**Kick-off: photoresist dispense pump for the coating track**

Our wafer-coating track needs its own photoresist dispense pump. It draws resist from a bottle, pushes it through a filter and meters it to the nozzle. We need 800 a year, at a unit cost below 1,800 euros.

**Duty**
- Shots up to 8 ml, at 0.2 to 3 ml/s, with resist up to 50 cP.
- Shot volume reported within 0.05 ml.
- Delivery pressure 0.12 MPa; the liquid side holds 0.3 MPa.
- One million shots between rebuilds.
- Resist and PGMEA may touch no metal and no rubber.
- If air or current fails, no resist flows.
- A torn seal must be reported. A full shot of leakage must stay inside, away from anything electrical.
- Bubbles in the filter must be vented to a drain.

**What it fits**
- Pumps stand in a row. Each has 330 x 66 x 220 mm, and weighs at most 2.5 kg.
- The track has two M6 screws 36 mm apart at the front, and two M4 holes 36 mm apart, 286.5 mm behind them and 118 mm higher.
- The filter stands on the pump, in a space 90 long, 55 wide and 80 high, on four M3 screws at 40 x 16 mm. It has three flare noses for 4 x 3 mm tube, and is changed without opening the pump.
- All lines arrive at the front: bottle and drain in 4 x 3 mm tube, nozzle in 1/4 inch tube, air in 4 mm hose. A hand fitting a line may push 45 N sideways on a liquid port.
- Supplies: air at 0.4 to 0.5 MPa and clean gas at 0.3 MPa; 24 V DC, 0.5 A at most, through a 20-way plug of 3.81 mm pitch.
- Solvent vapour is about: every outer metal panel is earthed through less than 10 ohms.

**Means**
We have a machine shop, sheet-metal shop, welding bay and clean assembly room. Suppliers cover castings, extrusions, plastic and rubber mouldings, printed parts, springs, circuit boards and coatings.

---

**What the brief asks of the pump**

I size the stroke for 10 ml, so that an 8 ml shot stays clear of both ends. I take 0.15 MPa as working pressure. The worst cases are 0.3 MPa on the liquid side, air at only 0.4 MPa when a valve must open, and a hand on a port.

**Moving resist without a sliding seal**

1. **Gas pushes a diaphragm.** A piston's sliding seal would shed particles into the resist. A motor and screw would meter more stiffly, but at the full 66 mm there are 64 mm between covers. Head plates (31 mm) and valves (17 mm) leave 16 mm on the axis, so the motor would need a belt or lever. Gas is already supplied and loads the film evenly. The price is that flow depends on viscosity, so the stroke must be measured.

2. **The head's axis lies across the case.** Turned lengthwise, its plates would be limited to 64 mm, and the chamber to about 55 mm. For 8 ml it would be 3.8 mm deep each way, and the film would strain twice as much as in the 67 mm chamber that fits crosswise. The crosswise head takes 57.1 of the 58 mm between the covers.

3. **The diaphragm is flat PTFE film, 0.2 mm thick.** It moves between two mirrored dishes 3.2 mm deep, which bear the pressure at each end. Average strain is 8/3 x (3.2/67)² = 0.6%. The worst spot is estimated at 1.2%, close to what PTFE springs back from, so the million shots need a life test.

4. **A sprung follower measures the shot.** It travels 5.3 mm and carries a magnet past a 12-bit Hall sensor outside the gas space. Scaled to the stroke, one count is 10/4096 = 0.0024 ml.

**Keeping soft plastic tight**

5. **Disc springs clamp the head.** PTFE creeps under plain bolts. Four M5 bolts tighten on 20 mm steel sleeves, which set the springs' height. Together the springs give about 2.8 kN; 0.3 MPa pushes back with π x 33.5² x 0.3 = 1,058 N and the rim seal with about 550 N, which leaves 1.2 kN on the rim. Each valve's rim has 385 N against π x 9² x 0.3 = 76 N.

6. **The liquid block is PTFE, the air housing aluminium 6061 and the backing plate 7 mm stainless 304.** The housing holds about 79 cm³; in stainless steel it would add 0.4 kg and use up the mass allowance. It alone stands on legs, so the other plates can follow the springs.

**Four valves that fail shut**

7. **Springs shut the valves and air opens them.** Coils acting directly on the liquid valves would draw far more current and warm the resist. Pilot valves need 0.6 W each. The spring gives 55 N, less 8 N estimated seal drag; resist at 0.3 MPa lifts with π x 6² x 0.3 = 34 N. Opening gives 226 mm² x 0.4 MPa = 90 N, against 59 N of spring and an estimated 13 N of seals and web.

8. **One actuator serves all four.** That makes 3,200 sets a year, enough to mould housing and cap in PPS-GF40, and it serves the cost aim. Inlet and feed valves sit in the head; dispense and vent valves have PFA bodies.

9. **Lift is 0.3 mm, set last.** Over a 4.7 mm mouth it opens π x 4.7 x 0.3 = 4.4 mm². A set screw in the cap is run to the shut piston and backed off 0.6 turn, which takes out the scatter of the parts.

**Lines, bubbles and leaks**

10. **Flare noses are turned on the blocks and fittings.** Resist meets only PTFE and PFA. The feed and return tubes have 3 mm bores, and lose about 11 kPa over 0.15 m at 3 ml/s and 50 cP. Resist enters the head low and leaves high. The filter vents through a clear tube watched by an optical sensor.

11. **A tray lies under the head and all four valve breathers.** Its 6,400 mm² floor, 3 mm deep, holds 19 ml, and a leak sensor looks down on it from 0.3 mm. A trap in the drive-gas line stops resist from a torn pump diaphragm.

**Air logic and a stepped case**

12. **Eight valve units share one drilled manifold.** Separate valves would need many more hoses and fittings. An electric regulator sets drive pressure and, through an ejector, suction.

13. **The case steps down to 118 mm behind x = 123 mm.** A full-height box would leave only 20 mm above it for the 80 mm filter. Chassis and hood are bent strips of 1.5 mm aluminium 5052. At 800 a year this avoids casting tools. Toothed washers and bare screw seats earth the panels.

    The hood's shelf alone can't hold the outlet. 45 N up at the nut's end would bend it at the dispense valve's mounting screws, where two holes leave 16 x 1.5 mm of its tongue, with 45 x 41.5/6 = 311 MPa; the sheet yields at about 190. So this valve's base reaches to the far cover, and two countersunk M3 screws, 12 mm apart, hold it there.

**Making**

- Laser and brake: chassis, hood, port panel, manifold bracket. Laser and press: covers. Laser: rear tab. The backing plate is laser-cut, then machined.
- Milling: liquid block, air housing, guide cap, tray, manifold, air port bar, PFA valve bodies. Every pocket and drilling needs open tool access.
- Turning: follower, pistons, backing rings, valve diaphragms, bulkhead fittings.
- Moulding, with 0.6° draft: valve housings and caps, PFA nuts.
- Sawn bar: valve bases. Heat bending: PFA tubes.
- Bought: pilot valves, ejector, regulator, sensors, air fittings, seals, disc springs, screws.

**Assembly**

1. Wash the wetted parts. Fit the tray to the chassis, then the equipped manifold with bracket and control board, and the two hoses that run under the head.
2. Build the head, drawing its bolts crosswise to the sleeves; add its two valves and set their lift.
3. Lower in the head; fit hood, feed tube and dispense valve.
4. Fit the port panel with its fittings, vent valve and tubes; connect hoses and wires.
5. Fit the far cover, its two countersunk screws first. Leak-test, calibrate by weighing and flush. Fit near cover, tab, nuts and plugs; test the earth.

**Check against the brief**

- Shot: met, 10 ml.
- Flow at 50 cP: to be tested with filter and nozzle line.
- Volume within 0.05 ml: to be tested; resolution allows it, but the follower misses about 0.1 ml at each end.
- Delivery pressure: not shown. The gas has 0.15 MPa, 0.03 above the need; the losses in film, valves, tubes and filter at 3 ml/s and 50 cP must be worked out. The regulator can give 0.2 MPa. Holding 0.3 MPa: clamps and valve springs suffice by calculation; flares and welds to be tested.
- One million shots: to be tested.
- No wetted metal or rubber: met.
- Shut on loss of air or current: met, by springs.
- Leakage: met for volume, 19 ml. Keeping drips off the cables above the tray: to be tested. Reporting: to be tested; a torn pump diaphragm shows only as a blocked gas line, which the controller must be made to report from drive pressure and stroke.
- Filter venting: met, through its own valve and drain port.
- Room: met, 298.5 x 60 x 200 mm. Mass: 2.1 kg estimated, to be weighed.
- Track mounts: met, both pairs 36 mm apart, the rear one 286.5 mm behind and 118 mm up. Filter space: met, 97.5 x 58 mm of free deck, 102 mm of height, M3 holes at 40 x 16 mm. Line connections: met, noses for two 4 x 3 mm tubes and one of 1/4 inch, four 4 mm push-ins, 20-way socket.
- 45 N on a port: met at the outlet by calculation. Pushed up at the nut's end, it loads a screw in the far cover with up to 45 x 43.5/12 + 22.5 = 186 N, which presses the 1 mm sheet with 186/4.2 = 44 MPa. The shelf is left with the twist, at most 3 x 45 x 13.7/(24 x 1.5²) = 34 MPa. The outlet's PFA nose bends at its thread's root with at most 45 x 21.2/110 = 9 MPa; PFA yields at about 14. Inlet and drain: to be tested. The drain fitting's barrel bends with 45 x 23.1/130 = 8 MPa, but its 8 mm neck under the nut with up to 45 x 17.2/50 = 15 MPa, and its thread's 6.5 mm root with 45 x 15.2/26 = 26 MPa, if the nut gives no support. That is past yield, so the seated nut's support must be worked out for both ports before release; if it falls short, neck and nut must grow.
- Air: met at 0.4 MPa, with 18 N to spare at each valve. Current: met, 9.5 W or 0.4 A.
- Earth: to be tested.
- Cost: not costed. Shared actuators, bent sheet and one manifold serve it.

Trade-offs: thick resist refills slowly, because the valves' thin webs limit the suction to 30 kPa. A valve that has been opened needs its lift set again. With the far cover off, no line may be fitted to the outlet. The vent tube stands unprotected until the filter is fitted.

design.py (build123d, millimetres) builds the pieces and their assembly, and ends with product, the parts list, where each made piece names the folder of its shop programs. Its other words: bodies: what moves as one, the first standing still; joins: how the copies of a body hold; joints: a tree, each at 0 in the pose drawn; after: joints that move first; stops: copies that meet at the end of a range; springs: their two ends; cables: drawn only; order: each copy with the way it comes from, and how far; show: about six seconds of the product at work; stands: false if it is held, hung or bolted down; mounted: what a wall, door or bench holds; slack: loose by nature, but captive; along: threaded on before the wire is fixed; bends: pressed aside as the other moves; part_of: the larger machine; yearly: how many are made in a year; spec: the ratings, loads, sizes and flows of such a product; drives: what moves each axis; tools: tool points with their payload; unit: two parts of one bought reducer or screw; harnesses: wires and cables with their ends, holds and runs, cut to length. Part 1 of 4:

FILE: design.py
"""Air-driven photoresist dispense pump: a flat diaphragm head, four air-operated valves and their air logic in a slim case."""

import math
from typing import NamedTuple

from build123d import *


# ---- Screw holes
PITCH = {1.6: 0.35, 2: 0.4, 3: 0.5, 4: 0.7, 5: 0.8, 8: 1}
DRILL_POINT = 140
CLEAR_M3, SUNK_HEAD, SUNK_SHEET_HOLE, EASED = 3.4, 6, 4, 3.8
WASHER_T, LOCK_WASHER_T = 0.5, 0.7
TOOTHED_T = 0.4  # the washers that bite through the anodising for the earth bond
CLINCH_HOLE, CLINCH_SHANK, CLINCH_D, CLINCH_H = 4.2, 0.9, 6.3, 1.5  # the nuts under the rear tab
PLAY = 0.05  # a side, of a turned plastic piece in its bore
FOOT_THREAD = 7.5  # for an M3 screw that enters by 6.5 at most

# ---- Case: x = 0 is the port end, y = 0 the middle of the width
LENGTH, HEIGHT, WIDTH = 250, 200, 58
STEP_X, DECK_Z = 123, 118
HOOD_X, SHELF_Z = 53.5, 180
SHELF_X, TONGUE_X, TONGUE_Y, TONGUE_R = 24, 1, 5, 1
SHEET, COVER = 1.5, 1
SIDE = WIDTH / 2
CORNER_R = 3
FOOT = 32
KEYHOLE_X, KEYHOLE_D, KEYHOLE_SLOT, KEYHOLE_RUN, MOUNT_Y = -17, 14, 6.5, 10, 18
LAP_X = 140  # the hood's lip lies under the deck
LAP_Z = DECK_Z - 2 * SHEET
WINDOW_W, WINDOW_TOP = 38, 192
WINDOW_BOTTOM = 126
SCREW_Y = 23.5
FILTER_HOLES = [(136, -20), *((x, y) for x in (183.5, 199.5) for y in (-20, 20))]
SHELF_HOLES = [(27.5, -25), (27.5, 25)]
REAR_SCREW_Y, REAR_SCREW_Z = -25, (31.5, 41.5, 90)
CLIP_Z, CLIP_OFFSET, CLIP_BORE = 139, 8, 4
LEAD_CLIP_W, LEAD_CLIP_T, LEAD_CLIP_BORE, CLIP_WALL = 10, 0.8, 2, 1
DECK_CLIP, TRAY_CLIP, FLOOR_CLIP = (172, -10), (68, 23.5), (182, 23)
TAB_X, TAB_LENGTH, TAB_T, TAB_R = 236.5, 30, 1, 2
TAB_SCREW_X, TAB_HOLE_X, TAB_HOLE_D = 241, 259.5, 4.5

# Cover lugs: x, height of the face that they are bent from, and the way they point
BASE_LUGS = [(28.5, 0, 1), (239.5, 0, 1), (230.5, DECK_Z, -1)]
HOOD_LUGS = [(108.5, HEIGHT, -1), (37.5, SHELF_Z, -1)]
LUG_W, LUG_HOLE, LUG_HIGH, NOTCH_W = 9.5, 5.5, 9.5, 15
RELIEF = 1.2
COVER_SCREWS = [(x, z + way * LUG_HOLE) for x, z, way in BASE_LUGS + HOOD_LUGS]
DIMPLE_FLAT, DIMPLE_DEPTH, DIMPLE_BLEND = 9.4, 2.3, 1.5
DIMPLE_R = DIMPLE_FLAT / 2 + DIMPLE_DEPTH
DIMPLE = [(CLEAR_M3 / 2, -DIMPLE_DEPTH), (DIMPLE_FLAT / 2, -DIMPLE_DEPTH), (DIMPLE_R, 0), (DIMPLE_R + 1, 0)]  # its inner face
LUG_FACE = SIDE - DIMPLE_DEPTH
VENT_X, VENT_Z, VENT_PITCH, VENT_COUNT, VENT_LENGTH, VENT_W = (158.5, 203.5), (29, 88.5), 7.5, 4, 38, 3
SIGHT_X, SIGHT_Z, SIGHT_LENGTH, SIGHT_W = 22.5, 113.5, 31, 6
FLANGE_Z, FLANGE_Y, FLANGE_SCALLOP = (91, 170), 5.5, 15
FLANGE_RELIEF = 0.5
DRAIN_SLOT_Z, DRAIN_SLOT_LENGTH, DRAIN_SLOT_W = 122.5, 25, 16

# ---- Ports: (y, z) of each axis, and the x at which its nut ends
INLET, INLET_END = (-1, 42), -27.5
DRAIN, DRAIN_END = (-8, 118.5), -22
OUTLET, OUTLET_END = (15.3, 162.5), -27.5
AIR_PORT_Z = {"supply": 25.5, "exhaust": 35.5, "gas": 76, "nozzle": 86}  # the last pilots the track's nozzle valve
BAR_T, BAR_W, BAR_CHAMFER, BAR_SCREW_X, FLANGE_SCREW_Z = 6, 10, 0.5, 3.5, 95
BAR_TOP, PAD_T, PAD_LENGTH = 108, 10, 20  # a pad behind each pair of ports gives both fittings a full thread
PAD_Z = [(AIR_PORT_Z[low] + AIR_PORT_Z[high]) / 2 for low, high in (("supply", "exhaust"), ("gas", "nozzle"))]
PANEL_X, PANEL_GAP = COVER + BAR_T, 0.5
PANEL_SCREW_Z, PANEL_PLAY = (12, 56, 104), 0.1
STRUT_Z, STRUT_LENGTH, STRUT_STUD, SPACER_AF = (54, 93), 60, 6, 5.5  # two struts brace the panel against the head
PUSH_IN = {4: (8, 17.5, 5, 3.5), 3: (6, 10, 3, 2.5)}  # hose: body diameter and length, thread, stud length
PORT_TAPPED, PORT_DRILLED = 4.8, 6  # the blind M5 ports take the 4 mm stud of ISO 16030
THROTTLE, NEEDLE_Z, NEEDLE_D, NEEDLE_REACH = 7, 4.5, 4, 5  # what a speed controller has more than a pilot fitting
TRAP_AF, TRAP_LENGTH = 12, 10
PUSH_IN_GROOVES = [(0, 4.6), (0.3, 4.3), (0.3, 3.8), (0, 3.5), (0, 2.9), (0.3, 2.6), (0.3, 2.2), (0.1, 2), (0.1, 0.6), (0.6, 0)]
RELEASE_T = 1
GASKET_T, GASKET_SQUEEZED, GASKET_RIM = 0.5, 0.4, 1

# ---- Flare joints for PFA tube 4 x 3; the outlet takes 1/4 inch tube, 6.35 x 4.35
TUBE_D, TUBE_WALL, TUBE_BEND = 4, 0.5, 9
BIG_TUBE_D, BIG_TUBE_WALL = 6.35, 1
NOSE_D, BIG_NOSE_D, FLARE, FLARE_CONE = 5, 6.4, 6, 1
FLARE_WALL = 0.4  # flaring thins the tube, which shrinks back tight on its nose
BORE, FITTING_BORE, BIG_FITTING_BORE, OVERRUN = 2.5, 2.6, 4, 0.5  # of the seats, and of the noses
THREAD_CHAMFER, RUN_OUT = 0.8, 2
NUT_THREAD, BIG_NUT_THREAD, NUT_PITCH = 8, 12, 1.25
NUT_BACK, NUT_FRONT, NUT_TAPPED = 7.5, 9, 5  # from the root of the nose
PORT_NUT_BACK, PORT_NUT_FRONT, BIG_NUT_BACK, BIG_NUT_FRONT = 8, 9, 11, 12
# A nut is drawn where it first touches its flare. A sixth of a turn on, at 0.2 N m, its mouth seats on a shoulder, which takes all
# further torque. That leaves 90 N on the flare: 7.7 MPa on the cone of a PTFE nose and 5.5 along it
TAKE_UP = 0.2
NOSE_REACH = NUT_BACK + TAKE_UP  # every nose is turned on its block or valve body: from that face to the nose's root
OUTLET_COLLAR_D = 15
NUT_AF, NUT_CORNERS, BIG_NUT_AF, BIG_NUT_CORNERS = 12, 6.5, 17, 9.1  # across the flats; radius over the corners
NUT_SKIRT = 5.5  # the round band at a nut's mouth
TUBE_CROWN = 4.5, [(5.25, 5.5), (5.2, 7.8), (4.1, NUT_FRONT)]  # where the hexagon ends; the neck's two ends, and the end of the dome
PORT_CROWN = 3, [(5.5, 4.2), (5.45, 5.8), (3, PORT_NUT_FRONT)]
OUTLET_CROWN = 4.3, [(7.75, 5.7), (7.7, 7), (4.2, BIG_NUT_FRONT)]
PLUG_HEAD, BIG_PLUG_HEAD, PLUG_RIM, PLUG_PIN = (5.6, 2.6), (8, 2.8), 0.5, 6  # diameter and height of the domes
PLUG_GRIP = 1.04  # a plug's pin over the bore that it is pushed into
NUT_PLAY, NUT_EDGE, NOSE_LAND = 0.2, 0.7, 0.5
BIG_END = {"thread": BIG_NUT_THREAD, "flare": BIG_NOSE_D, "tube_bore": BIG_TUBE_D - 2 * BIG_TUBE_WALL, "bore": BIG_FITTING_BORE}
BLOCK_END = {"bore": 2, "land": 0.7}  # the liquid block's soft noses have walls of 1.5
# Bulkhead fittings: 45 N sideways on the end of a port nut bend a barrel with 8 MPa
INLET_BARREL, DRAIN_BARREL, COLLAR_D, COLLAR = 12, 11, 19, 2.5
NECK_D, NECK_FLATS, NECK_LENGTH = 18, 14.2, 1.3  # the square neck in the port panel
LOCK_THREAD, LOCK_PITCH, FIRST_TURN, LAST_TURN = 14, 1, 2.8, 7.4
# A lock nut is set to 0.5 N m, and the PFA bears five times that; a disc spring follows the collar as it creeps
LOCK_NUT, BULKHEAD_WASHER, BULKHEAD_SPRING = (LOCK_THREAD, 17, 4), (14.2, 20, 1), (23.7, 14.3, 0.4, 0.5)
DRAFT = 0.6  # of the mouldings
LEAN = math.tan(math.radians(DRAFT))

# ---- Drain sensor
SIGHT_RUN, WELD_SOCKET = 22.5, 1.5  # the tube's free length, and how far it is fused into drain stub and vent valve
DRAIN_SENSOR_LENGTH, DRAIN_SENSOR_R = 22, 1.5
DRAIN_SENSOR_W, DRAIN_SENSOR_H, DRAIN_LEAD = 16, 19, 15.5  # its back and its cable from the tube's axis
STRAP_X, STRAP_W, STRAP_PITCH = 21, 2.5, 10.5
STRAP_T, STRAP_HEAD, STRAP_HEAD_Y = 1, 4.5, -7

# ---- Drip tray, from the port end to the manifold and from cover to cover; it holds nearly two strokes
TRAY_X, TRAY_END, TRAY_Y, TRAY_T, TRAY_WALL, TRAY_R = 1, 148, 28.5, 4.5, 1.5, 3.5
TRAY_TOP = SHEET + TRAY_T
BAR_BAY_Y, LUG_BAY_X, LUG_BAY_Y = -18, (20.5, 36.5), 21
SUPPLY_BAY_X, SUPPLY_BAY_Y = 128, 14.5
TRAY_BOSS, TRAY_SCREW_Y = 8, 9
PLINTH_X, PLINTH_Y, PLINTH_SIZE = 27, -15, (12, 10, 2)  # the head's legs overhang these islands, and drip clear of their screws
LEAK_BOSS, LEAK_FRONT, LEAK_SIZE, LEAK_EAR, LEAK_GAP = (24, 9), 5, (18, 12, 8), 2, 0.3  # a leak is drawn into the gap under the sensor

# ---- Pump head: its z runs from the clamp face toward the air side
HEAD_X, HEAD_Y, HEAD_Z = 106, -7, 65
HEAD_W, HEAD_H, HEAD_TOP = 76, 90, 44  # the top is counted from the chamber's axis
HEAD_BOTTOM, HEAD_MIDDLE = HEAD_TOP - HEAD_H, HEAD_TOP - HEAD_H / 2
HOUSING_T, BLOCK_T, BACKING_T, BACKING_W = 12, 12, 7, 75
HEAD_GAP = 0.5  # between block and housing, so that the bolts' whole load passes through the diaphragm's rim
LEG_X, ARCH_W, ARCH_R = 25, 36, 7
SOLE = TRAY_TOP - HEAD_Z
HOUSING_FEET = [(-LEG_X, -16), (LEG_X, -13.5)]  # x from the head's middle, y in the case
BOLTS = [(x, HEAD_MIDDLE + y) for x in (-30, 30) for y in (-37.5, 37.5)]
DOWELS, DOWEL_D, DOWEL_SLIP, DOWEL_LENGTH, DOWEL_IN = [(-31, -25), (31, 25)], 3, 3.1, 22, 6
EARTH_SCREW = -14, 39
# Floor and roof mirror each other: a round lip of R35 from the clamp line, then a bowl of R85
CHAMBER_R, CHAMBER_DEPTH, FLOOR_R, LIP_RUN = 33.5, 3.2, 6, 8
FILL, PUSH, SWEPT = 2.7, 2.6, 10000  # the follower's travel each way from the flat diaphragm, and the volume between its stops
FILM, LAND_R = 0.2, 36.8
FLUSH_W, FLUSH_Z = 1, -4.2  # the slot that leads the last of the resist, and bubbles, to the feed valve
PLATE_D, PLATE_T, STEM_D, STEM_FLATS = 32, 2, 6, 5.5
STEM_PLAY, STEM_CHAMFER = 0.02, 0.3
ROOF_R, ROOF_Z = 16.3, PLATE_T + FILL  # the recess in which the follower's plate lies flush with the roof
DRIVE_PORT_Z, ROOF_PORT = 7, 1.5
BUSH_D, BUSH_Z, BUSH_LENGTH = 8, 5.5, 4
BUSH_END = BUSH_Z + BUSH_LENGTH
STEM_END, FLATS_Z = BUSH_END + PUSH, PLATE_T + 0.3
SMALL_STUD = 4  # the magnet carrier's M3 stud
SMALL_NECK, SMALL_RELIEF = 2.3, 1
CARRIER_FLATS, CARRIER_T, MAGNET_D, MAGNET_SEAT, MAGNET_T = 9, 5, 7, 7.1, 3
GUIDE_W, GUIDE_H, GUIDE_T, GUIDE_BORE, GUIDE_DEPTH, GUIDE_SEAT = 50, 19, 9.5, 11, 8.5, 5.5
GUIDE_SCREWS = [(-20.5, 4.5), (20.5, -4.5)]
BIAS_X, BIAS_D, BIAS_WIRE, BIAS_COILS, BIAS_FREE = 10.7, 8, 0.5, 12, 28
BIAS_POCKET, BIAS_Z = 8.5, 1.5
BIAS_LENGTH, BIAS_SPRINGS = HOUSING_T + GUIDE_DEPTH - BIAS_Z, [(-BIAS_X, 0), (BIAS_X, 0)]
HALL_W, HALL_H, HALL_T, HALL_EAR, HALL_SCREW_X = 18, 7, 4, 2, 6.5
HALL_Z, HALL_NOSE_D, HALL_NOSE = 3.7, 4, 2.8  # its chip lies 7.3 from the axis, level with the middle of the magnet's travel
# Disc springs: outside, bore, thickness and fitted height. Opposed pairs keep the clamp as the PTFE creeps and cools
HEAD_SPRING = 18, 8.2, 0.8, 0.95  # 1.35 free. 2.8 kN, less 0.55 kN for the rim seal: 8.1 MPa on the rim, and 4.3 at the proof pressure
RIM_SPRING = 18, 9.2, 0.7, 0.95  # 1.2 free. 385 N on a valve's rim, 7 MPa, with 0.5 of travel each way
# The head bolts are drawn to 4 N m on steel sleeves, which set the springs' height whatever the torque
SLEEVE_BORE, SLEEVE_D, SLEEVE, SLEEVE_HOLE = 5.3, 8, 20, 8.2
BOLT_WASHER = 5.3, 10, 1
SPOT_FACE_D, SPOT_FACE = 20, BLOCK_T + BACKING_T + 2 * HEAD_SPRING[-1] - SLEEVE
SEAL_CORD, SEAL_GROOVE_W, SEAL_GROOVE_DEPTH = 1.5, 1.9, 1.15
SLIDING_GLAND = 1.35  # a squeeze of 10%; the pistons' seals and bores are coated with PFPE grease, and drag 8 N
RIM_SEAL, GUIDE_SEAL, GUIDE_SEAL_W = 70, 26, 14.7  # the second lies in an oblong groove of this width
GUIDE_SEAL_RUN = math.pi * (GUIDE_SEAL + SEAL_CORD - GUIDE_SEAL_W) / 2
DRIVE_AREA = SWEPT / (FILL + PUSH)

# ---- Liquid valves: z runs from the back of the diaphragm's rim toward the cap
VALVE_W, VALVE_LIFT = 24, 0.3  # the flat tip then leaves 4.4 mm2 open over the seat's wide mouth
VALVE_SCREW_X, VALVE_SCREW_Y = 10, 7.5
INLET_VALVE_Y, FEED_VALVE_Y, VALVE_SINK = -31.5, 30, 0.5  # from the chamber's axis, and into the back of the block
SIDE_PORT, CROWN_PORT = 4.5, 7.5  # from the axis of an in-line valve and of a head valve
BLIND_PORT, CHAMBER_PORT = 6.7, 8.7  # depths in the block; the second ends under the chamber's floor, in the flush slot
BODY_FACE = VALVE_SINK + BACKING_T
LOBE_Z = BODY_FACE  # the lobes seat on it, so that the screws' torque doesn't reach the diaphragm's rim
SPIGOT_D, SPIGOT_BORE, SPIGOT_PLAY = 20, 16.4, 0.08
SEAT_R, SEAT_Z, SEAT_CONE = 2.85, -2.1, 1.1
# The web is an arch that bears the pressure with no backing; its back is centred lower than its face, so it thickens toward both roots.
# Open or shut, from -30 kPa to 0.2 MPa, it strains by 1.2% at most, at 6.5 MPa; at the proof pressure it bears 7.5 MPa
WEB_T, WEB_X, WEB_BEND, WEB_SINK, WEB_ROOT = 0.2, 6, 3.1, 0.1, 1
WEB_R, RIM_T, SHOULDER_R, SHOULDER_Z = 9, 1.3, 2.45, -0.3
STUD_Z, STUD_TOP, STUD_CLEAR = 2.3, 4.7, 3.2  # the two ends of the M3 thread on a diaphragm's stud; the stem's bore over its plain root
RING_BORE, RING_T = 16, 2.5
SPIGOT_Z = RING_T + 2 * RIM_SPRING[-1]
CAVITY_Z = -2.8
CAVITY_FLOOR_R = WEB_R + CAVITY_Z + RIM_T  # the bowl's wall slopes at 45 degrees, and leaves no corner for resist to stand in
CYLINDER_D, CYLINDER_Z, CYLINDER_WALL = 18, 10.5, 2.2
CYLINDER_PLAY = 0.1  # a side: the piston is guided by its stem alone
LOBE_D, LOBE_ROOT, HOLLOW_ROOT, RIB_ROOT = 7.6, 1.2, 0.8, 0.5
LEAD_IN, LEAD_ANGLE = 0.4, 30  # for the O-rings
GUIDE_TUBE_R, GUIDE_TUBE_Z, BREATHER_Z, BREATHER_W = 4.45, 2.6, 9, 3
PILOT_X, PILOT_Z, PILOT_BOSS_W, PILOT_BOSS_H = 16, 12.4, 10, 8.4
ORIFICE_D, ORIFICE_Z = 1, 11.2  # slows the piston, so that the valve shuts without a shock
INSERT_D, INSERT_LENGTH = 4, 4
PISTON_Z, PISTON_T, STEM_SEAL_Z, GLAND_W = 11, 4, 8.3, 2
PISTON_GLANDS = [(STEM_D, STEM_SEAL_Z), (CYLINDER_D, PISTON_Z + PISTON_T / 2)]
STEM_SEAL, PISTON_SEAL = 3.5, 15.5
CAP_Z, CAP_TOP, CAP_WALL, SEAT_WALL, CAP_VENT = 18, 24.1, 2.5, 1.7, 1.5
CAP_SPIGOT, CAP_BOSS_D, CAP_VENT_X, LIFT_SCREW, PISTON_HUB_D = 2, 6, 4.5, 8, 8
SPRING_D, SPRING_WIRE, SPRING_COILS, SPRING_FREE = 12, 1.5, 3, 14.7
SPRING_SEAT, SPRING_Z, SPRING_LENGTH = 12.5, 12.2, 10.4
BODY_END = 15  # from an in-line valve's axis to its inlet and its outlet
PORT_Z, BODY_Z, BODY_CHAMFER = -9, -17, 1
BASE_LENGTH, BASE_W, BASE_T = 27, 22, 8
BASE_SCREW_X, BASE_SCREW_Y = 2, 5
OUTLET_SCREW_X, SUNK_COVER_HOLE = 6, 4.2  # two screws tie the dispense valve's base to the far cover
MOUNT_RISE = PORT_Z - BODY_Z + BASE_T  # from the ports' axis to the mounting face
MOUNTING_SCREWS = [(BASE_SCREW_X, y) for y in (-BASE_SCREW_Y, BASE_SCREW_Y)]
VALVE_SCREWS = [(x, y) for x in (-VALVE_SCREW_X, VALVE_SCREW_X) for y in (-VALVE_SCREW_Y, VALVE_SCREW_Y)]
VALVE_DIAGONAL = 2 * math.hypot(VALVE_SCREW_X, VALVE_SCREW_Y)
LOBE_ANGLE = math.degrees(math.atan2(VALVE_SCREW_Y, VALVE_SCREW_X))
DISPENSE_X = TONGUE_X + BODY_END
VENT_VALVE_X = PANEL_X + SHEET + COLLAR + SIGHT_RUN + BODY_END
PANEL_TOP = DRAIN[1] + MOUNT_RISE + SHEET
LIP_X, LIP_Y, LIP_DROP, LIP_SLOT = VENT_VALVE_X + 5, 1.5, 9, 5.5  # the port panel's lip, from which the vent valve hangs

# ---- Tubes, from flare to flare; three end over the deck, where the filter stands
LOOP_X, LOOP_Y, LOOP_Z = (50, 27), 23.5, HEAD_Z + INLET_VALVE_Y  # one turn of the inlet tube takes up every error of length
INLET_TUBE = [(PANEL_X + SHEET + COLLAR + NOSE_REACH, *INLET), (LOOP_X[0], *INLET), (LOOP_X[0], LOOP_Y, INLET[1]), (LOOP_X[1], LOOP_Y, LOOP_Z),
              (LOOP_X[1], INLET[0], LOOP_Z), (HEAD_X - HEAD_W / 2 - NOSE_REACH, INLET[0], LOOP_Z)]
FEED_END, RETURN_END, VENT_END = (3.5, 142.5), (12, 171), (-9, 168.5)
FEED_TUBE = [(HEAD_X, INLET[0], HEAD_Z + HEAD_TOP + NOSE_REACH), (HEAD_X, INLET[0], FEED_END[1]), (122, *FEED_END), (135.5, *FEED_END)]
RETURN_TUBE = [(DISPENSE_X + BODY_END + NOSE_REACH, *OUTLET), (65, *OUTLET), (100, *RETURN_END), (130.5, *RETURN_END)]
VENT_TUBE = [(VENT_VALVE_X + BODY_END + NOSE_REACH, *DRAIN), (94.5, *DRAIN), (94.5, *VENT_END), (139, *VENT_END)]
NUT_SLID, VENT_NUT_SLID = 2, 26

# ---- Air manifold: its x runs from the fitting face to the valve face
MANIFOLD_X, MANIFOLD_T, MANIFOLD_Y, MANIFOLD_TOP = 149, 12, (-28.5, 26), 104
VALVE_FACE = MANIFOLD_X + MANIFOLD_T
STATION_Z = {name: 15.5 + 11 * k for k, name in enumerate(("vent", "inlet", "dispense", "vacuum", "ejector", "pressure", "nozzle", "feed"))}
SOLENOIDS = [name for name in STATION_Z if name not in ("vacuum", "ejector")]
A_Y, P_Y, R_Y, PORT_RISE, PORT_D, EXHAUST_D = -23.5, -17.5, -11.5, 3, 1.5, 2
GALLERY_X, GALLERY_D, LINK_X, LINK_D = 4, 3.3, 9, 2
DRIVE_Y, VACUUM_Y, GAS_Y, SUPPLY_Z = -0.5, 10, 14, 7
MANIFOLD_PORTS = {"supply": (19, 8.5), "exhaust": (5.5, 14.5), "gas": (19, 69.5), "nozzle": (A_Y, STATION_Z["nozzle"]), "drive": (18, 59.5)}
SOLENOID_W, SOLENOID_H, SOLENOID_BASE, SOLENOID_LENGTH, COIL_H = 10, 22, 13, 56, 14
SOLENOID_SEAMS, REGULATOR_SEAMS, SEAM = (21, 43), (16, 34), 0.4  # between body, coil and end cover
LEAD_BACK = 8  # from a unit's end to its wires
SOLENOID_SCREWS = [(-9, 3), (9, -3)]
SOLENOID_PORTS = [(A_Y - P_Y, 0, PORT_D), (0, PORT_RISE, PORT_D), (R_Y - P_Y, -PORT_RISE, EXHAUST_D)]
STATION_X = VALVE_FACE + GASKET_SQUEEZED
REGULATOR_Y, REGULATOR_Z, REGULATOR_SIZE, REGULATOR_FOOT = 15.5, 82, (46, 20, 44), 6
REGULATOR_SCREWS = [(-6.5, -14), (6.5, 14)]
REGULATOR_PORTS = [MANIFOLD_PORTS["gas"], (VACUUM_Y, STATION_Z["pressure"] + PORT_RISE)]  # in and out
REGULATOR_SEAL, REGULATOR_GLAND = (2, 1), 0.75
SENSOR_PORTS = {"suction sensor": (VACUUM_Y, 42), "pressure sensor": (DRIVE_Y, 86)}  # the vacuum valve shields the first
SENSOR_D, SENSOR_LENGTH = 10, 26
BRACKET_T, BRACKET_Z, BRACKET_SCREW_Z = 2, (15, 103), (30, 88)
BRACKET_X = LENGTH - SHEET - BRACKET_T
AIRWAY_X, AIRWAY_PITCH, AIRWAY_SIZE = 193, 42, (54, 28)  # the bracket's two windows, behind the far cover's vents
TIE_X, TIE_Z, TIE_SLOT = 211, 99, (7, 3)

# ---- Boards
PCB_T, PCB_HOLE, STANDOFF, STANDOFF_D = 1.6, 3.2, 8, 4.2
CONTROL_SIZE, CONTROL_Z = (48, 88), 59
CONTROL_HOLES = [(x, y) for x in (-18, 18) for y in (-39, 39)]
CONTROL_X = LENGTH - SHEET - STANDOFF
HEADERS = {**{name: (-1, -35 + 9 * k) for k, name in enumerate(STATION_Z)},  # J1 onward, on the control board
           "regulator": (-15, -25), "suction sensor": (-15, -5), "pressure sensor": (-15, 15), "stroke sensor": (14, 30), "host": (-4, 39),
           "leak sensor": (-14, -31.5)}
# Net, colour and amps of each header's pins
WIRES = {**{name: [("+24V", "red", 0.025), (f"SV_{name.upper()}", "black", 0.025)] for name in STATION_Z},
         **{f"{name} sensor": [("+24V", "brown", 0.015), (name.upper(), "black", 0.001), ("GND", "blue", 0.015)]
            for name in ("suction", "pressure")},
         "regulator": [("+24V", "brown", 0.085), ("COMMAND", "white", 0.001), ("MONITOR", "black", 0.001), ("GND", "blue", 0.085)],
         "stroke sensor": [("+5V", "brown", 0.01), ("STROKE", "black", 0.001), ("GND", "blue", 0.01)],
         **{f"{name} sensor": [("+24V", "brown", 0.017), (name.upper(), "black", 0.001), ("GND", "blue", 0.017)]
            for name in ("drain", "leak")},
         "host": [("+24V", "red", 0.4), ("GND", "black", 0.4), ("RS485_A", "white", 0.05), ("RS485_B", "blue", 0.05),
                  ("START", "yellow", 0.01), ("READY", "grey", 0.01), ("DRAIN", "green", 0.001)]}
INTERFACE_HEADERS = {"host": 6, "drain sensor": -12}  # J2 and J3, across the interface board's rear edge
SOCKET_PINS, SOCKET_PITCH = 10, 3.81
INTERFACE_X, INTERFACE_SIZE, SPACER_X, SPACER = 58, (38, 54), 72.5, 14
SOCKET_X, SOCKET_SIZE, WING_Y, WING_H = 44, (22.5, 43, 9.5), 25, 6.5
SOCKET_PLAY_Y, SOCKET_PLAY_Z = 0.4, 0.5
SOCKET_Z = HEIGHT - SHEET - SPACER + SOCKET_SIZE[2] / 2

UP, DOWN, FRONT, REAR, NEAR, FAR = (0, 0, 1), (0, 0, -1), (-1, 0, 0), (1, 0, 0), (0, -1, 0), (0, 1, 0)
ON_BASE = (Align.CENTER, Align.CENTER, Align.MIN)


def place(at, way, across=None):
    """The place of a piece whose z points along way, and its x along across."""
    return Location(Plane(origin=at, x_dir=across or (UP if abs(way[0]) > 0.5 else REAR), z_dir=way))


def half_section(*corners):
    """The sketch of a turned shape, as (radius, z) corners."""
    with BuildSketch(Plane.XZ) as sketch:
        Polygon(*corners, align=None)
    return sketch.sketch


def folded_section(plane, corners, thickness=SHEET):
    """The sketch of a bent sheet along its middle line, with an inner radius of one thickness."""
    with BuildSketch(plane) as sketch:
        with BuildLine():
            FilletPolyline(*corners, radius=1.5 * thickness)
        trace(line_width=thickness)
    return sketch.sketch


def hexagon(across_flats, z=0):
    with BuildSketch(Plane.XY.offset(z)) as sketch:
        RegularPolygon(across_flats / 2, 6, major_radius=False)
    return sketch.sketch


def block(xs, ys, zs, mode=Mode.ADD):
    """A box between two values on each axis."""
    with Locations((sum(xs) / 2, sum(ys) / 2, sum(zs) / 2)):
        Box(*(abs(b - a) for a, b in (xs, ys, zs)), mode=mode)


def drill(points, way, d, depth):
    with Locations(*(place(at, way) for at in points)):
        Cylinder(d / 2, depth, align=ON_BASE, mode=Mode.SUBTRACT)


class Drilling(NamedTuple):
    """A row of a hole table: drilled d to depth, then tapped, reamed or counterbored to size over length, and countersunk to mouth."""
    name: str
    points: list
    way: tuple
    d: float
    depth: float
    through: bool = False
    then: str = ""
    size: float = 0
    length: float = 0
    mouth: float = 0
    point: float = DRILL_POINT


def tapped(name, points, way, size, length, depth=0, through=False, **more):
    """A blind thread's core runs three pitches further, if no depth is given."""
    return Drilling(name, points, way, size - PITCH[size], depth or length + (0 if through else 3 * PITCH[size]),
                    through, "tap", size, length, **more)


def cut_holes(table):
    for row in table:
        r, wide = row.d / 2, (row.size or row.d) / 2
        tip = 0 if row.through else r / math.tan(math.radians(row.point / 2))
        mouth = [(row.mouth / 2, 0), (wide, row.mouth / 2 - wide)] if row.mouth else [(wide, 0)]
        wall = [(wide, row.length), (r, row.length), (r, row.depth)] if 0 < row.length < row.depth else [(wide, row.depth)]
        with BuildPart(mode=Mode.PRIVATE) as hole:
            revolve(half_section((0, 0), *mouth, *wall, (0, row.depth + tip)), Axis.Z)
        with Locations(*(place(at, row.way) for at in row.points)):
            add(hole.part, mode=Mode.SUBTRACT)


def countersink(points, way, depth=SHEET, d=SUNK_SHEET_HOLE):
    """Holes for M3 countersunk heads."""
    drill(points, way, d, depth)
    with Locations(*(place(at, way) for at in points)):
        Cone(SUNK_HEAD / 2, d / 2, (SUNK_HEAD - d) / 2, align=ON_BASE, mode=Mode.SUBTRACT)


def ease(points, way):
    """Chamfers the mouths of M3 threads under a countersunk head, whose cone reaches through the sheet."""
    with Locations(*(place(at, way) for at in points)):
        Cone(EASED / 2, 1.5, EASED / 2 - 1.5, align=ON_BASE, mode=Mode.SUBTRACT)


def ring_cut(inner, outer, z0, z1):
    revolve(half_section((inner, z0), (outer, z0), (outer, z1), (inner, z1)), Axis.Z, mode=Mode.SUBTRACT)


def seal_groove_radii(ring_bore):
    middle = (ring_bore + SEAL_CORD) / 2
    return middle - SEAL_GROOVE_W / 2, middle + SEAL_GROOVE_W / 2


def small_stud(root, way=1):
    """The corners of an M3 stud, from its relief to its tip."""
    core, relief, length = SMALL_NECK / 2, SMALL_RELIEF, SMALL_STUD
    return [(r, root + way * z)
            for r, z in ((core, 0), (core, relief), (1.5, relief), (1.5, length - 1.5 + core), (core, length), (0, length))]


# ---------------------------------------------------------------- Case


def cover_lugs(lugs):
    """Tapped lugs on both edges, set back in notches that take the covers' dimples. Their three turns of thread bear 0.4 N m."""
    root = LUG_FACE - 2 * SHEET - 0.3
    for x, z, way in lugs:
        for side in (-1, 1):
            through = (z, z + way * SHEET)
            block((x - NOTCH_W / 2, x + NOTCH_W / 2), (side * LUG_FACE, side * SIDE), through, Mode.SUBTRACT)
            block((x - LUG_W / 2 - RELIEF, x + LUG_W / 2 + RELIEF), (side * root, side * SIDE), through, Mode.SUBTRACT)
            middle, y = z + way * SHEET / 2, side * (LUG_FACE - SHEET / 2)
            extrude(folded_section(Plane.YZ.offset(x), [(side * root, middle), (y, middle), (y, z + way * (LUG_HIGH - LUG_W / 2))]),
                    LUG_W / 2, both=True)
            with BuildSketch(Plane.XZ.offset(-y)) as tip:
                with Locations((x, z + way * (LUG_HIGH - LUG_W / 2))):
                    Circle(LUG_W / 2)
                    Rectangle(2 * LUG_W, LUG_W, align=(Align.CENTER, Align.MAX if way > 0 else Align.MIN), mode=Mode.SUBTRACT)
            extrude(tip.sketch, SHEET / 2, both=True)
            drill([(x, side * LUG_FACE, z + way * LUG_HOLE)], (0, -side, 0), 3, SHEET)


def make_chassis():
    """Foot, base, rear wall and deck in one strip."""
    low, rear, high = SHEET / 2, LENGTH - SHEET / 2, DECK_Z - SHEET / 2
    with BuildPart() as part:
        extrude(folded_section(Plane.XZ, [(-FOOT, low), (rear, low), (rear, high), (STEP_X + SHEET, high)]), SIDE, both=True)
        fillet(part.edges().filter_by(Axis.Z).group_by(Axis.X)[0], CORNER_R)
        with BuildSketch():  # keyholes for M6 screws
            with Locations((KEYHOLE_X, -MOUNT_Y), (KEYHOLE_X, MOUNT_Y)):
                Circle(KEYHOLE_D / 2)
                with Locations((-KEYHOLE_RUN / 2, 0)):
                    SlotCenterToCenter(KEYHOLE_RUN, KEYHOLE_SLOT)
        extrude(amount=SHEET, mode=Mode.SUBTRACT)
        cover_lugs(BASE_LUGS)
        countersink([(x, y, 0) for x, y in BASE_SCREWS], UP)
        countersink([(LENGTH, REAR_SCREW_Y, z) for z in REAR_SCREW_Z], FRONT)
        countersink([(*STAY, DECK_Z)], DOWN)
        drill([(x, y, DECK_Z) for x, y in FILTER_HOLES], DOWN, 3, SHEET)
        drill([(x, y, DECK_Z) for x, y in TAB_SCREWS], DOWN, CLINCH_HOLE, SHEET)
    return part.part


def make_hood():
    """Step wall, roof, socket wall and shelf in one strip."""
    lip, step, roof, wall, shelf = LAP_Z + SHEET / 2, STEP_X - SHEET / 2, HEIGHT - SHEET / 2, HOOD_X + SHEET / 2, SHELF_Z - SHEET / 2
    with BuildPart() as part:
        extrude(folded_section(Plane.XZ, [(LAP_X, lip), (step, lip), (step, roof), (wall, roof), (wall, shelf), (TONGUE_X, shelf)]),
                SIDE, both=True)
        block((0, SHELF_X), (-SIDE, TONGUE_Y), (SHELF_Z - SHEET, SHELF_Z), Mode.SUBTRACT)
        fillet(part.edges().filter_by(Axis.Z).filter_by_position(Axis.X, 0, SHELF_X + 0.1), TONGUE_R)
        with BuildSketch(Plane.YZ.offset(STEP_X)):
            with Locations((0, (WINDOW_TOP + WINDOW_BOTTOM) / 2)):
                SlotOverall(WINDOW_TOP - WINDOW_BOTTOM, WINDOW_W, rotation=90)
        extrude(amount=-SHEET, mode=Mode.SUBTRACT)
        with BuildSketch(Plane.YZ.offset(HOOD_X)):
            with Locations((0, SOCKET_Z)):
                Rectangle(SOCKET_SIZE[1] + SOCKET_PLAY_Y, SOCKET_SIZE[2] + SOCKET_PLAY_Z)
                Rectangle(2 * WING_Y, WING_H + SOCKET_PLAY_Z)
        extrude(amount=SHEET, mode=Mode.SUBTRACT)
        cover_lugs(HOOD_LUGS)
        countersink([(x, y, HEIGHT) for x, y in SPACERS], DOWN)
        countersink([(x, y, SHELF_Z) for x, y in SHELF_SCREWS], DOWN)
        drill([(x, y, SHELF_Z) for x, y in SHELF_HOLES], DOWN, 3, SHEET)
        drill([(*STAY, LAP_Z), (*FILTER_HOLES[0], LAP_Z)], UP, CLEAR_M3, SHEET)
        drill([(STEP_X, SCREW_Y, CLIP_Z)], FRONT, CLEAR_M3, SHEET)
    return part.part


def cover_outline():
    with BuildSketch() as sketch:
        Polygon((0, 0), (LENGTH, 0), (LENGTH, DECK_Z), (STEP_X, DECK_Z), (STEP_X, HEIGHT), (0, HEIGHT), align=None)
        fillet(sketch.vertices(), CORNER_R)
    return sketch.sketch


def vented_plate():
    """A side with its inner face on z = 0."""
    with BuildPart() as part:
        extrude(cover_outline(), COVER)
        with BuildSketch():
            with Locations(*((x, z) for x in VENT_X for z in VENT_Z)):
                with GridLocations(VENT_PITCH, 0, VENT_COUNT, 1):
                    SlotOverall(VENT_LENGTH, VENT_W, rotation=90)
        extrude(amount=COVER, mode=Mode.SUBTRACT)
    return part.part


def flanged_plate():
    """The side with the sight slot, and a flange that turns in round the drain port."""
    plate, (low, high), reach = vented_plate(), FLANGE_Z, SIDE + FLANGE_Y
    with BuildPart() as part:
        add(plate)
        with BuildSketch():
            with Locations((SIGHT_X, SIGHT_Z)):
                SlotOverall(SIGHT_LENGTH, SIGHT_W)
        extrude(amount=COVER, mode=Mode.SUBTRACT)
        block((0, 2.5 * COVER), (low - FLANGE_RELIEF, high + FLANGE_RELIEF), (0, COVER), Mode.SUBTRACT)
        extrude(folded_section(Plane.XZ.offset(-low), [(2.5 * COVER, COVER / 2), (COVER / 2, COVER / 2), (COVER / 2, -reach)], COVER),
                high - low, dir=FAR)
        with BuildSketch(Plane.YZ):
            with Locations(DRAIN_SLOT):
                SlotOverall(DRAIN_SLOT_LENGTH, DRAIN_SLOT_W)
            with Locations(FLANGE_SCREW):
                Circle(CLEAR_M3 / 2)
            with Locations((high, -SIDE - OUTLET[0])):
                SlotCenterToCenter(2 * (high - OUTLET[1]), 2 * FLANGE_SCALLOP)
        extrude(amount=COVER, mode=Mode.SUBTRACT)
        corners = part.edges().filter_by(Axis.X).filter_by_position(Axis.Z, -reach - 1, -SIDE).sort_by(Axis.Y)
        fillet([corners[0], corners[-1]], CORNER_R)
    return part.part


def dimpled(plate):
    """Sinks the five screw dimples toward -z; four of them run out at the edge."""
    with BuildPart() as dimple:
        with BuildSketch(Plane.XZ) as section:
            Polygon(*DIMPLE, *((r, z + COVER) for r, z in reversed(DIMPLE)), align=None)
            fillet(section.vertices().filter_by_position(Axis.X, DIMPLE[1][0] - 0.1, DIMPLE[2][0] + 0.1), DIMPLE_BLEND)
        revolve(axis=Axis.Z)
    with BuildPart() as dimples:
        with Locations(*COVER_SCREWS):
            add(dimple.part)
        extrude(cover_outline(), 2 * DIMPLE_DEPTH, both=True, mode=Mode.INTERSECT)
    with BuildPart() as part:
        add(plate)
        drill([(x, z, 0) for x, z in COVER_SCREWS], UP, 2 * DIMPLE[-1][0], COVER)
        add(dimples.part)
    return part.part


def make_near_cover():
    return dimpled(flanged_plate())


def make_far_cover():
    """Its vents lie opposite the near cover's"""
    plate = dimpled(vented_plate())
    with BuildPart() as part:
        add(plate)
        mirror(about=Plane.XY, mode=Mode.REPLACE)
        countersink([(x, z, -COVER) for x, z in OUTLET_SCREWS], UP, COVER, SUNK_COVER_HOLE)
    return part.part


def make_rear_tab():
    with BuildPart() as part:
        with BuildSketch():
            RectangleRounded(TAB_LENGTH, WIDTH, TAB_R, align=(Align.MIN, Align.CENTER))
            with Locations(*((x - TAB_X, y) for x, y in TAB_SCREWS)):
                Circle(CLEAR_M3 / 2, mode=Mode.SUBTRACT)
            with Locations((TAB_HOLE_X - TAB_X, -MOUNT_Y), (TAB_HOLE_X - TAB_X, MOUNT_Y)):
                Circle(TAB_HOLE_D / 2, mode=Mode.SUBTRACT)  # for M4 screws
        extrude(amount=TAB_T)
    return part.part


def air_port_bar_holes():
    return [tapped("air ports", [(0, 0, z) for z in AIR_PORT_Z.values()], REAR, 5, PAD_T, through=True),
            tapped("panel and flange screws", [(0, 0, z) for z in (*PANEL_SCREW_Z, FLANGE_SCREW_Z)], REAR, 3, BAR_T, through=True),
            tapped("base screw", [(BAR_SCREW_X - COVER, 0, SHEET)], UP, 3, FOOT_THREAD, mouth=EASED)]


def make_air_port_bar():
    """The post at the port end: four M5 bulkhead ports."""
    with BuildPart() as part:
        block((0, BAR_T), (-BAR_W / 2, BAR_W / 2), (SHEET, BAR_TOP))
        chamfer(part.edges().filter_by(Axis.Z).group_by(Axis.X)[0], BAR_CHAMFER)
        for z in PAD_Z:
            block((BAR_T, PAD_T), (-BAR_W / 2, BAR_W / 2), (z - PAD_LENGTH / 2, z + PAD_LENGTH / 2))
        cut_holes(air_port_bar_holes())
    return part.part


def flatted_neck(play=0):
    with BuildSketch() as sketch:
        Circle(NECK_D / 2 + play)
        Rectangle(NECK_FLATS + 2 * play, NECK_FLATS + 2 * play, mode=Mode.INTERSECT)
    return sketch.sketch


def make_port_panel():
    """Closes the port end, and carries the two bulkhead fittings and, in slots under its lip, the vent valve"""
    top, lip, neck = PANEL_TOP - SHEET / 2, LIP_X - PANEL_X, flatted_neck(PANEL_PLAY)
    with BuildPart() as part:
        extrude(folded_section(Plane.XZ, [(SHEET / 2, TRAY_TOP + PANEL_GAP), (SHEET / 2, top), (lip, top)]), SIDE - PANEL_GAP, both=True)
        block((0, lip), (LIP_Y, SIDE), (PANEL_TOP - LIP_DROP, PANEL_TOP), Mode.SUBTRACT)
        drill([*((0, -SCREW_Y, z) for z in PANEL_SCREW_Z), *((0, *at) for at in STRUTS)], REAR, CLEAR_M3, SHEET)
        with BuildSketch(Plane.YZ):
            with Locations(*((-SIDE, z) for z in PAD_Z)):
                RectangleRounded(2 * (BAR_W + 2 * PANEL_GAP), PAD_LENGTH + 2 * PANEL_GAP, SHEET)
            with Locations(INLET, DRAIN):
                add(neck)
        extrude(amount=SHEET, mode=Mode.SUBTRACT)
        with BuildSketch(Plane.XY.offset(PANEL_TOP)):
            with Locations(*LIP_SCREWS):
                SlotOverall(LIP_SLOT, CLEAR_M3)
        extrude(amount=-SHEET, mode=Mode.SUBTRACT)
    return part.part

def tray_plan():
    """Bays clear the air port bar, the covers' two front lugs and the manifold's supply fitting."""
    lug_front, lug_rear = LUG_BAY_X
    with BuildSketch() as sketch:
        Polygon((TRAY_X, BAR_BAY_Y), (lug_rear, BAR_BAY_Y), (lug_rear, -TRAY_Y),
                (TRAY_END, -TRAY_Y), (TRAY_END, SUPPLY_BAY_Y), (SUPPLY_BAY_X, SUPPLY_BAY_Y), (SUPPLY_BAY_X, TRAY_Y),
                (lug_rear, TRAY_Y), (lug_rear, LUG_BAY_Y), (lug_front, LUG_BAY_Y), (lug_front, TRAY_Y), (TRAY_X, TRAY_Y), align=None)
    return sketch.sketch


def tray_outline():
    plan = tray_plan()
    with BuildSketch() as sketch:
        add(plan)
        fillet(sketch.vertices(), TRAY_R)
    return sketch.sketch


def tray_hollow():
    """Every screw, and the lead's clip, stands on a boss as high as the rim."""
    plan, (x, y) = tray_plan(), TRAY_SCREWS[1]
    with BuildSketch() as sketch:
        add(plan)
        offset(amount=-TRAY_WALL, kind=Kind.INTERSECTION)
        with Locations((x + TRAY_BOSS / 2, y - TRAY_BOSS / 2)):
            Rectangle(x + TRAY_BOSS / 2 - SUPPLY_BAY_X + TRAY_WALL, TRAY_Y, align=(Align.MAX, Align.MIN), mode=Mode.SUBTRACT)
        with Locations(TRAY_CLIP):
            Rectangle(LEAD_CLIP_W, LEAD_CLIP_W, mode=Mode.SUBTRACT)
        fillet(sketch.vertices(), TRAY_R)
        with Locations(TRAY_SCREWS[0], LEAK_BOSS):
            Circle(TRAY_BOSS / 2, mode=Mode.SUBTRACT)
        with Locations((HEAD_X - PLINTH_X, PLINTH_Y), (HEAD_X + PLINTH_X, PLINTH_Y)):
            RectangleRounded(*PLINTH_SIZE, mode=Mode.SUBTRACT)
    return sketch.sketch


def drip_tray_holes():
    return [tapped("tray and sensor screws", [(x, y, 0) for x, y in (*TRAY_SCREWS, LEAK_BOSS)], UP, 3, TRAY_T, through=True, mouth=EASED),
            Drilling("foot screws", [(x, y, 0) for x, y in FOOT_SCREWS], UP, CLEAR_M3, TRAY_T, through=True)]


def make_drip_tray():
    """Keeps a leak from the air logic and from the track below, and gathers it at the leak sensor"""
    with BuildPart() as part:
        extrude(tray_outline(), TRAY_T)
        extrude(Pos(0, 0, TRAY_WALL) * tray_hollow(), TRAY_T, mode=Mode.SUBTRACT)
        cut_holes(drip_tray_holes())
    return part.part


def make_manifold_bracket():
    """Holds the manifold and the control board from the rear wall"""
    (low, high), rear, web = BRACKET_Z, BRACKET_X + BRACKET_T / 2, MANIFOLD_Y[1] + BRACKET_T / 2
    with BuildPart() as part:
        extrude(folded_section(Plane.XY.offset(low), [(rear, MANIFOLD_Y[0]), (rear, web), (MANIFOLD_X, web)], BRACKET_T),
                high - low, dir=UP)
        with BuildSketch(Plane.XZ.offset(-web)):
            with Locations((AIRWAY_X, CONTROL_Z)):
                with GridLocations(0, AIRWAY_PITCH, 1, 2):
                    RectangleRounded(*AIRWAY_SIZE, CORNER_R)
            with Locations((TIE_X, TIE_Z)):
                SlotOverall(*TIE_SLOT)
        extrude(amount=BRACKET_T, both=True, mode=Mode.SUBTRACT)
        drill([(BRACKET_X, REAR_SCREW_Y, z) for z in REAR_SCREW_Z], REAR, CLEAR_M3, BRACKET_T)
        drill([(BRACKET_X, y, CONTROL_Z + z) for y, z in CONTROL_HOLES], REAR, STANDOFF_D, BRACKET_T)
        countersink(BRACKET_SCREWS, NEAR, BRACKET_T, CLEAR_M3)
    return part.part


# ---------------------------------------------------------------- Pump head


def head_outline(width=HEAD_W):
    with BuildSketch() as sketch:
        with Locations((0, HEAD_MIDDLE)):
            RectangleRounded(width, HEAD_H, CORNER_R)
    return sketch.sketch


def standing_plate():
    """The outline of the air housing. It alone stands on legs, so that block and backing plate are free to follow the disc springs."""
    with BuildSketch() as sketch:
        with Locations((0, SOLE)):
            Rectangle(HEAD_W, HEAD_TOP - SOLE, align=(Align.CENTER, Align.MIN))
            RectangleRounded(ARCH_W, 2 * (HEAD_BOTTOM - SOLE), ARCH_R, mode=Mode.SUBTRACT)
        fillet(sketch.vertices().group_by(Axis.Y)[-1], CORNER_R)
    return sketch.sketch


def valve_cavity(bore_depth, side_depth, side):
    """What a valve takes out of its body: the rim's ledge, the bowl round the seat's flat land, the seat's bore and the side port."""
    with BuildPart() as part:
        revolve(half_section((0, -bore_depth), (BORE / 2, -bore_depth), (BORE / 2, SEAT_Z - SEAT_CONE), (BORE / 2 + SEAT_CONE, SEAT_Z),
                             (SEAT_R, SEAT_Z), (SEAT_R, CAVITY_Z), (CAVITY_FLOOR_R, CAVITY_Z), (WEB_R, -RIM_T),
                             (SPIGOT_D / 2, -RIM_T), (SPIGOT_D / 2, BODY_FACE), (0, BODY_FACE)), Axis.Z)
        with Locations((side, 0, -side_depth)):
            Cylinder(BORE / 2, side_depth, align=ON_BASE)
    return part.part


def liquid_block_holes():
    return [Drilling(name, [(x, y, -HEAD_GAP) for x, y in points], DOWN, d, BLOCK_T - HEAD_GAP, through=True)
            for name, points, d in HEAD_HOLES]


def chamber_wall(way=1):
    """Lip and bowl as two tangent arcs, from the clamp line to the flat middle: of the roof, or with way -1 of the floor."""
    depth = way * CHAMBER_DEPTH
    with BuildLine() as line:
        lip = TangentArc((CHAMBER_R, 0), (CHAMBER_R - LIP_RUN, depth * LIP_RUN / (CHAMBER_R - FLOOR_R)), tangent=(-1, 0))
        TangentArc(lip @ 1, (FLOOR_R, depth), tangent=lip % 1)
    return line.wire()


def chamber_half(z, way=1):
    """The room that the diaphragm sweeps on one side of the level z."""
    wall = chamber_wall(way)
    with BuildPart() as part:
        with BuildSketch(Plane.XZ.shift_origin((0, 0, z))):
            with BuildLine():
                add(wall)
                Polyline((FLOOR_R, way * CHAMBER_DEPTH), (0, way * CHAMBER_DEPTH), (0, 0), (CHAMBER_R, 0))
            make_face()
        revolve(axis=Axis.Z)
    return part.part


def make_liquid_block():
    """The dished chamber and its raised land in one face; inlet valve (low) and feed valve (high) in the other. Both open into the flush slot,
    so the diaphragm lies over no hole. Resist enters each bowl by the seat and leaves at its crown, so that no air stays in it"""
    nose, cavities, dish = flare_nose(NOSE_REACH, **BLOCK_END), [valve_cavity(*ports) for ports in HEAD_PORTS], chamber_half(-FILM, -1)
    with BuildPart() as part:
        extrude(Pos(0, 0, -BLOCK_T) * head_outline(), BLOCK_T - HEAD_GAP)
        with Locations((0, 0, -HEAD_GAP)):
            Cylinder(LAND_R, HEAD_GAP - FILM, align=ON_BASE)
        add(dish, mode=Mode.SUBTRACT)
        with BuildSketch():
            SlotCenterPoint((0, sum(FLUSH_ENDS) / 2), (0, FLUSH_ENDS[1]), FLUSH_W)
        extrude(amount=FLUSH_Z, mode=Mode.SUBTRACT)
        for at, depth in BLOCK_NOSES:
            add(at * nose)
            cut_holes([nose_bore(at, depth, **BLOCK_END)])
        for at, cavity in zip(HEAD_VALVES, cavities):
            add(at * cavity, mode=Mode.SUBTRACT)
        cut_holes(liquid_block_holes())
    return part.part


def make_pump_diaphragm():
    """A flat sheet of calendered film, hung on dowels and sleeves, and drawn in the middle of its stroke. 20 kPa lay it on floor or roof,
    which bear all further pressure; it is then strained by 1.16% at most, at 7 MPa"""
    outline = head_outline()
    with BuildPart() as part:
        with BuildSketch():
            add(outline)
            for name, points, d in HEAD_HOLES:
                with Locations(*points):
                    Circle(d / 2, mode=Mode.SUBTRACT)
        extrude(amount=-FILM)
    return part.part


def air_housing_holes():
    return [tapped("head bolts", [(x, y, HOUSING_T) for x, y in BOLTS], DOWN, 5, HOUSING_T, through=True),
            Drilling("dowels", [(x, y, 0) for x, y in DOWELS], UP, DOWEL_D - 0.2, DOWEL_IN + 2,
                     then="ream", size=DOWEL_D, length=DOWEL_IN + 1),
            Drilling("stem", [(0, 0, HOUSING_T)], DOWN, STEM_D + 1, HOUSING_T - ROOF_Z, through=True),
            Drilling("bias springs", [(x, y, HOUSING_T) for x, y in BIAS_SPRINGS], DOWN, BIAS_POCKET, HOUSING_T - ROOF_Z, through=True),
            tapped("guide screws", [(x, y, HOUSING_T) for x, y in GUIDE_SCREWS], DOWN, 3, 5.3, 6.1),
            tapped("drive port", [DRIVE_PORT], REAR, 5, PORT_TAPPED, PORT_DRILLED),
            Drilling("drive passage", [DRIVE_PORT], REAR, BORE, HEAD_W / 2 - BIAS_X - BIAS_POCKET / 4),
            Drilling("roof port", [(-ROOF_R, 0, 0)], UP, ROOF_PORT, DRIVE_PORT_Z, point=180),
            tapped("earth screw", [(*EARTH_SCREW, HOUSING_T)], DOWN, 3, FOOT_THREAD),
            tapped("foot screws", [(x, SOLE, HEAD_Y - y) for x, y in HOUSING_FEET], FAR, 3, FOOT_THREAD, mouth=EASED),
            tapped("deck screw", [(STAY[0] - HEAD_X, HEAD_TOP, HEAD_Y - STAY[1])], NEAR, 3, 8)]


def make_air_housing():
    """The working chamber, the seat of the guide bush and the drive port"""
    roof = chamber_half(0)
    with BuildPart() as part:
        extrude(standing_plate(), HOUSING_T)
        add(roof, mode=Mode.SUBTRACT)
        drill([(0, 0, 0)], UP, 2 * ROOF_R, ROOF_Z)
        drill([(0, 0, BUSH_Z)], UP, BUSH_D, BUSH_LENGTH)
        drill([(0, 0, BUSH_END)], UP, GUIDE_BORE, HOUSING_T - BUSH_END)
        ring_cut(*seal_groove_radii(RIM_SEAL), 0, SEAL_GROOVE_DEPTH)
        cut_holes(air_housing_holes())
    return part.part


def backing_plate_holes():
    return [tapped("valve screws", [(x, y + valve, 0) for valve in (INLET_VALVE_Y, FEED_VALVE_Y) for x, y in VALVE_SCREWS],
                   UP, 3, BACKING_T, through=True),
            Drilling("sleeves", [(x, y, 0) for x, y in BOLTS], UP, SLEEVE_HOLE, BACKING_T, through=True),
            Drilling("dowels", [(x, y, BACKING_T) for x, y in DOWELS], DOWN, DOWEL_SLIP, DOWEL_LENGTH - DOWEL_IN - BLOCK_T + 1),
            tapped("struts", [(-BACKING_W / 2, z - HEAD_Z, BACKING_T / 2) for z in STRUT_Z], REAR, 3, STRUT_STUD + 1)]


def make_backing_plate():
    """Spreads the bolts' load over the block, shuts the dowels in, and guides the two valve housings"""
    with BuildPart() as part:
        extrude(head_outline(BACKING_W), BACKING_T)
        with Locations((0, INLET_VALVE_Y), (0, FEED_VALVE_Y)):
            Hole(SPIGOT_D / 2)
        drill([(x, y, 0) for x, y in BOLTS], UP, SPOT_FACE_D, SPOT_FACE)
        cut_holes(backing_plate_holes())
    return part.part


def turned_follower():
    stem, plate, roof = STEM_D / 2 - STEM_PLAY, PLATE_D / 2, chamber_half(-FILL)
    with BuildPart() as part:
        with BuildSketch(Plane.XZ) as section:
            Polygon((0, 0), (plate, 0), (plate, PLATE_T - STEM_CHAMFER), (plate - STEM_CHAMFER, PLATE_T), (stem, PLATE_T),
                    (stem, STEM_END - STEM_CHAMFER), (stem - STEM_CHAMFER, STEM_END), (0, STEM_END), align=None)
            fillet(section.vertices().sort_by_distance((plate, 0, 0))[0], STEM_CHAMFER)
        revolve(axis=Axis.Z)
        add(roof, mode=Mode.SUBTRACT)
    return part.part


def make_follower():
    """Its hollow face completes the roof. Its rim rides on the ring of the diaphragm that lands last, so its travel measures the whole stroke
    to 0.1 ml of each end. It seats the bias springs and carries the magnet; two flats let gas pass the bush"""
    with BuildPart() as part:
        add(turned_follower())
        cut_holes([FOLLOWER_THREAD])
        drill([(x, y, BIAS_Z) for x, y in BIAS_SPRINGS], UP, BIAS_POCKET, PLATE_T)
        for side in (-1, 1):
            block((-STEM_D, STEM_D), (side * STEM_FLATS / 2, side * STEM_D), (FLATS_Z, STEM_END), Mode.SUBTRACT)
    return part.part


def make_bias_spring():
    """Drawn as it sits in mid-stroke. The two press with 2.5 N when the chamber is full, and with 1.4 N when it is empty"""
    return make_ring(BIAS_D - 2 * BIAS_WIRE, BIAS_D, BIAS_LENGTH)  # the tube that the coil fills
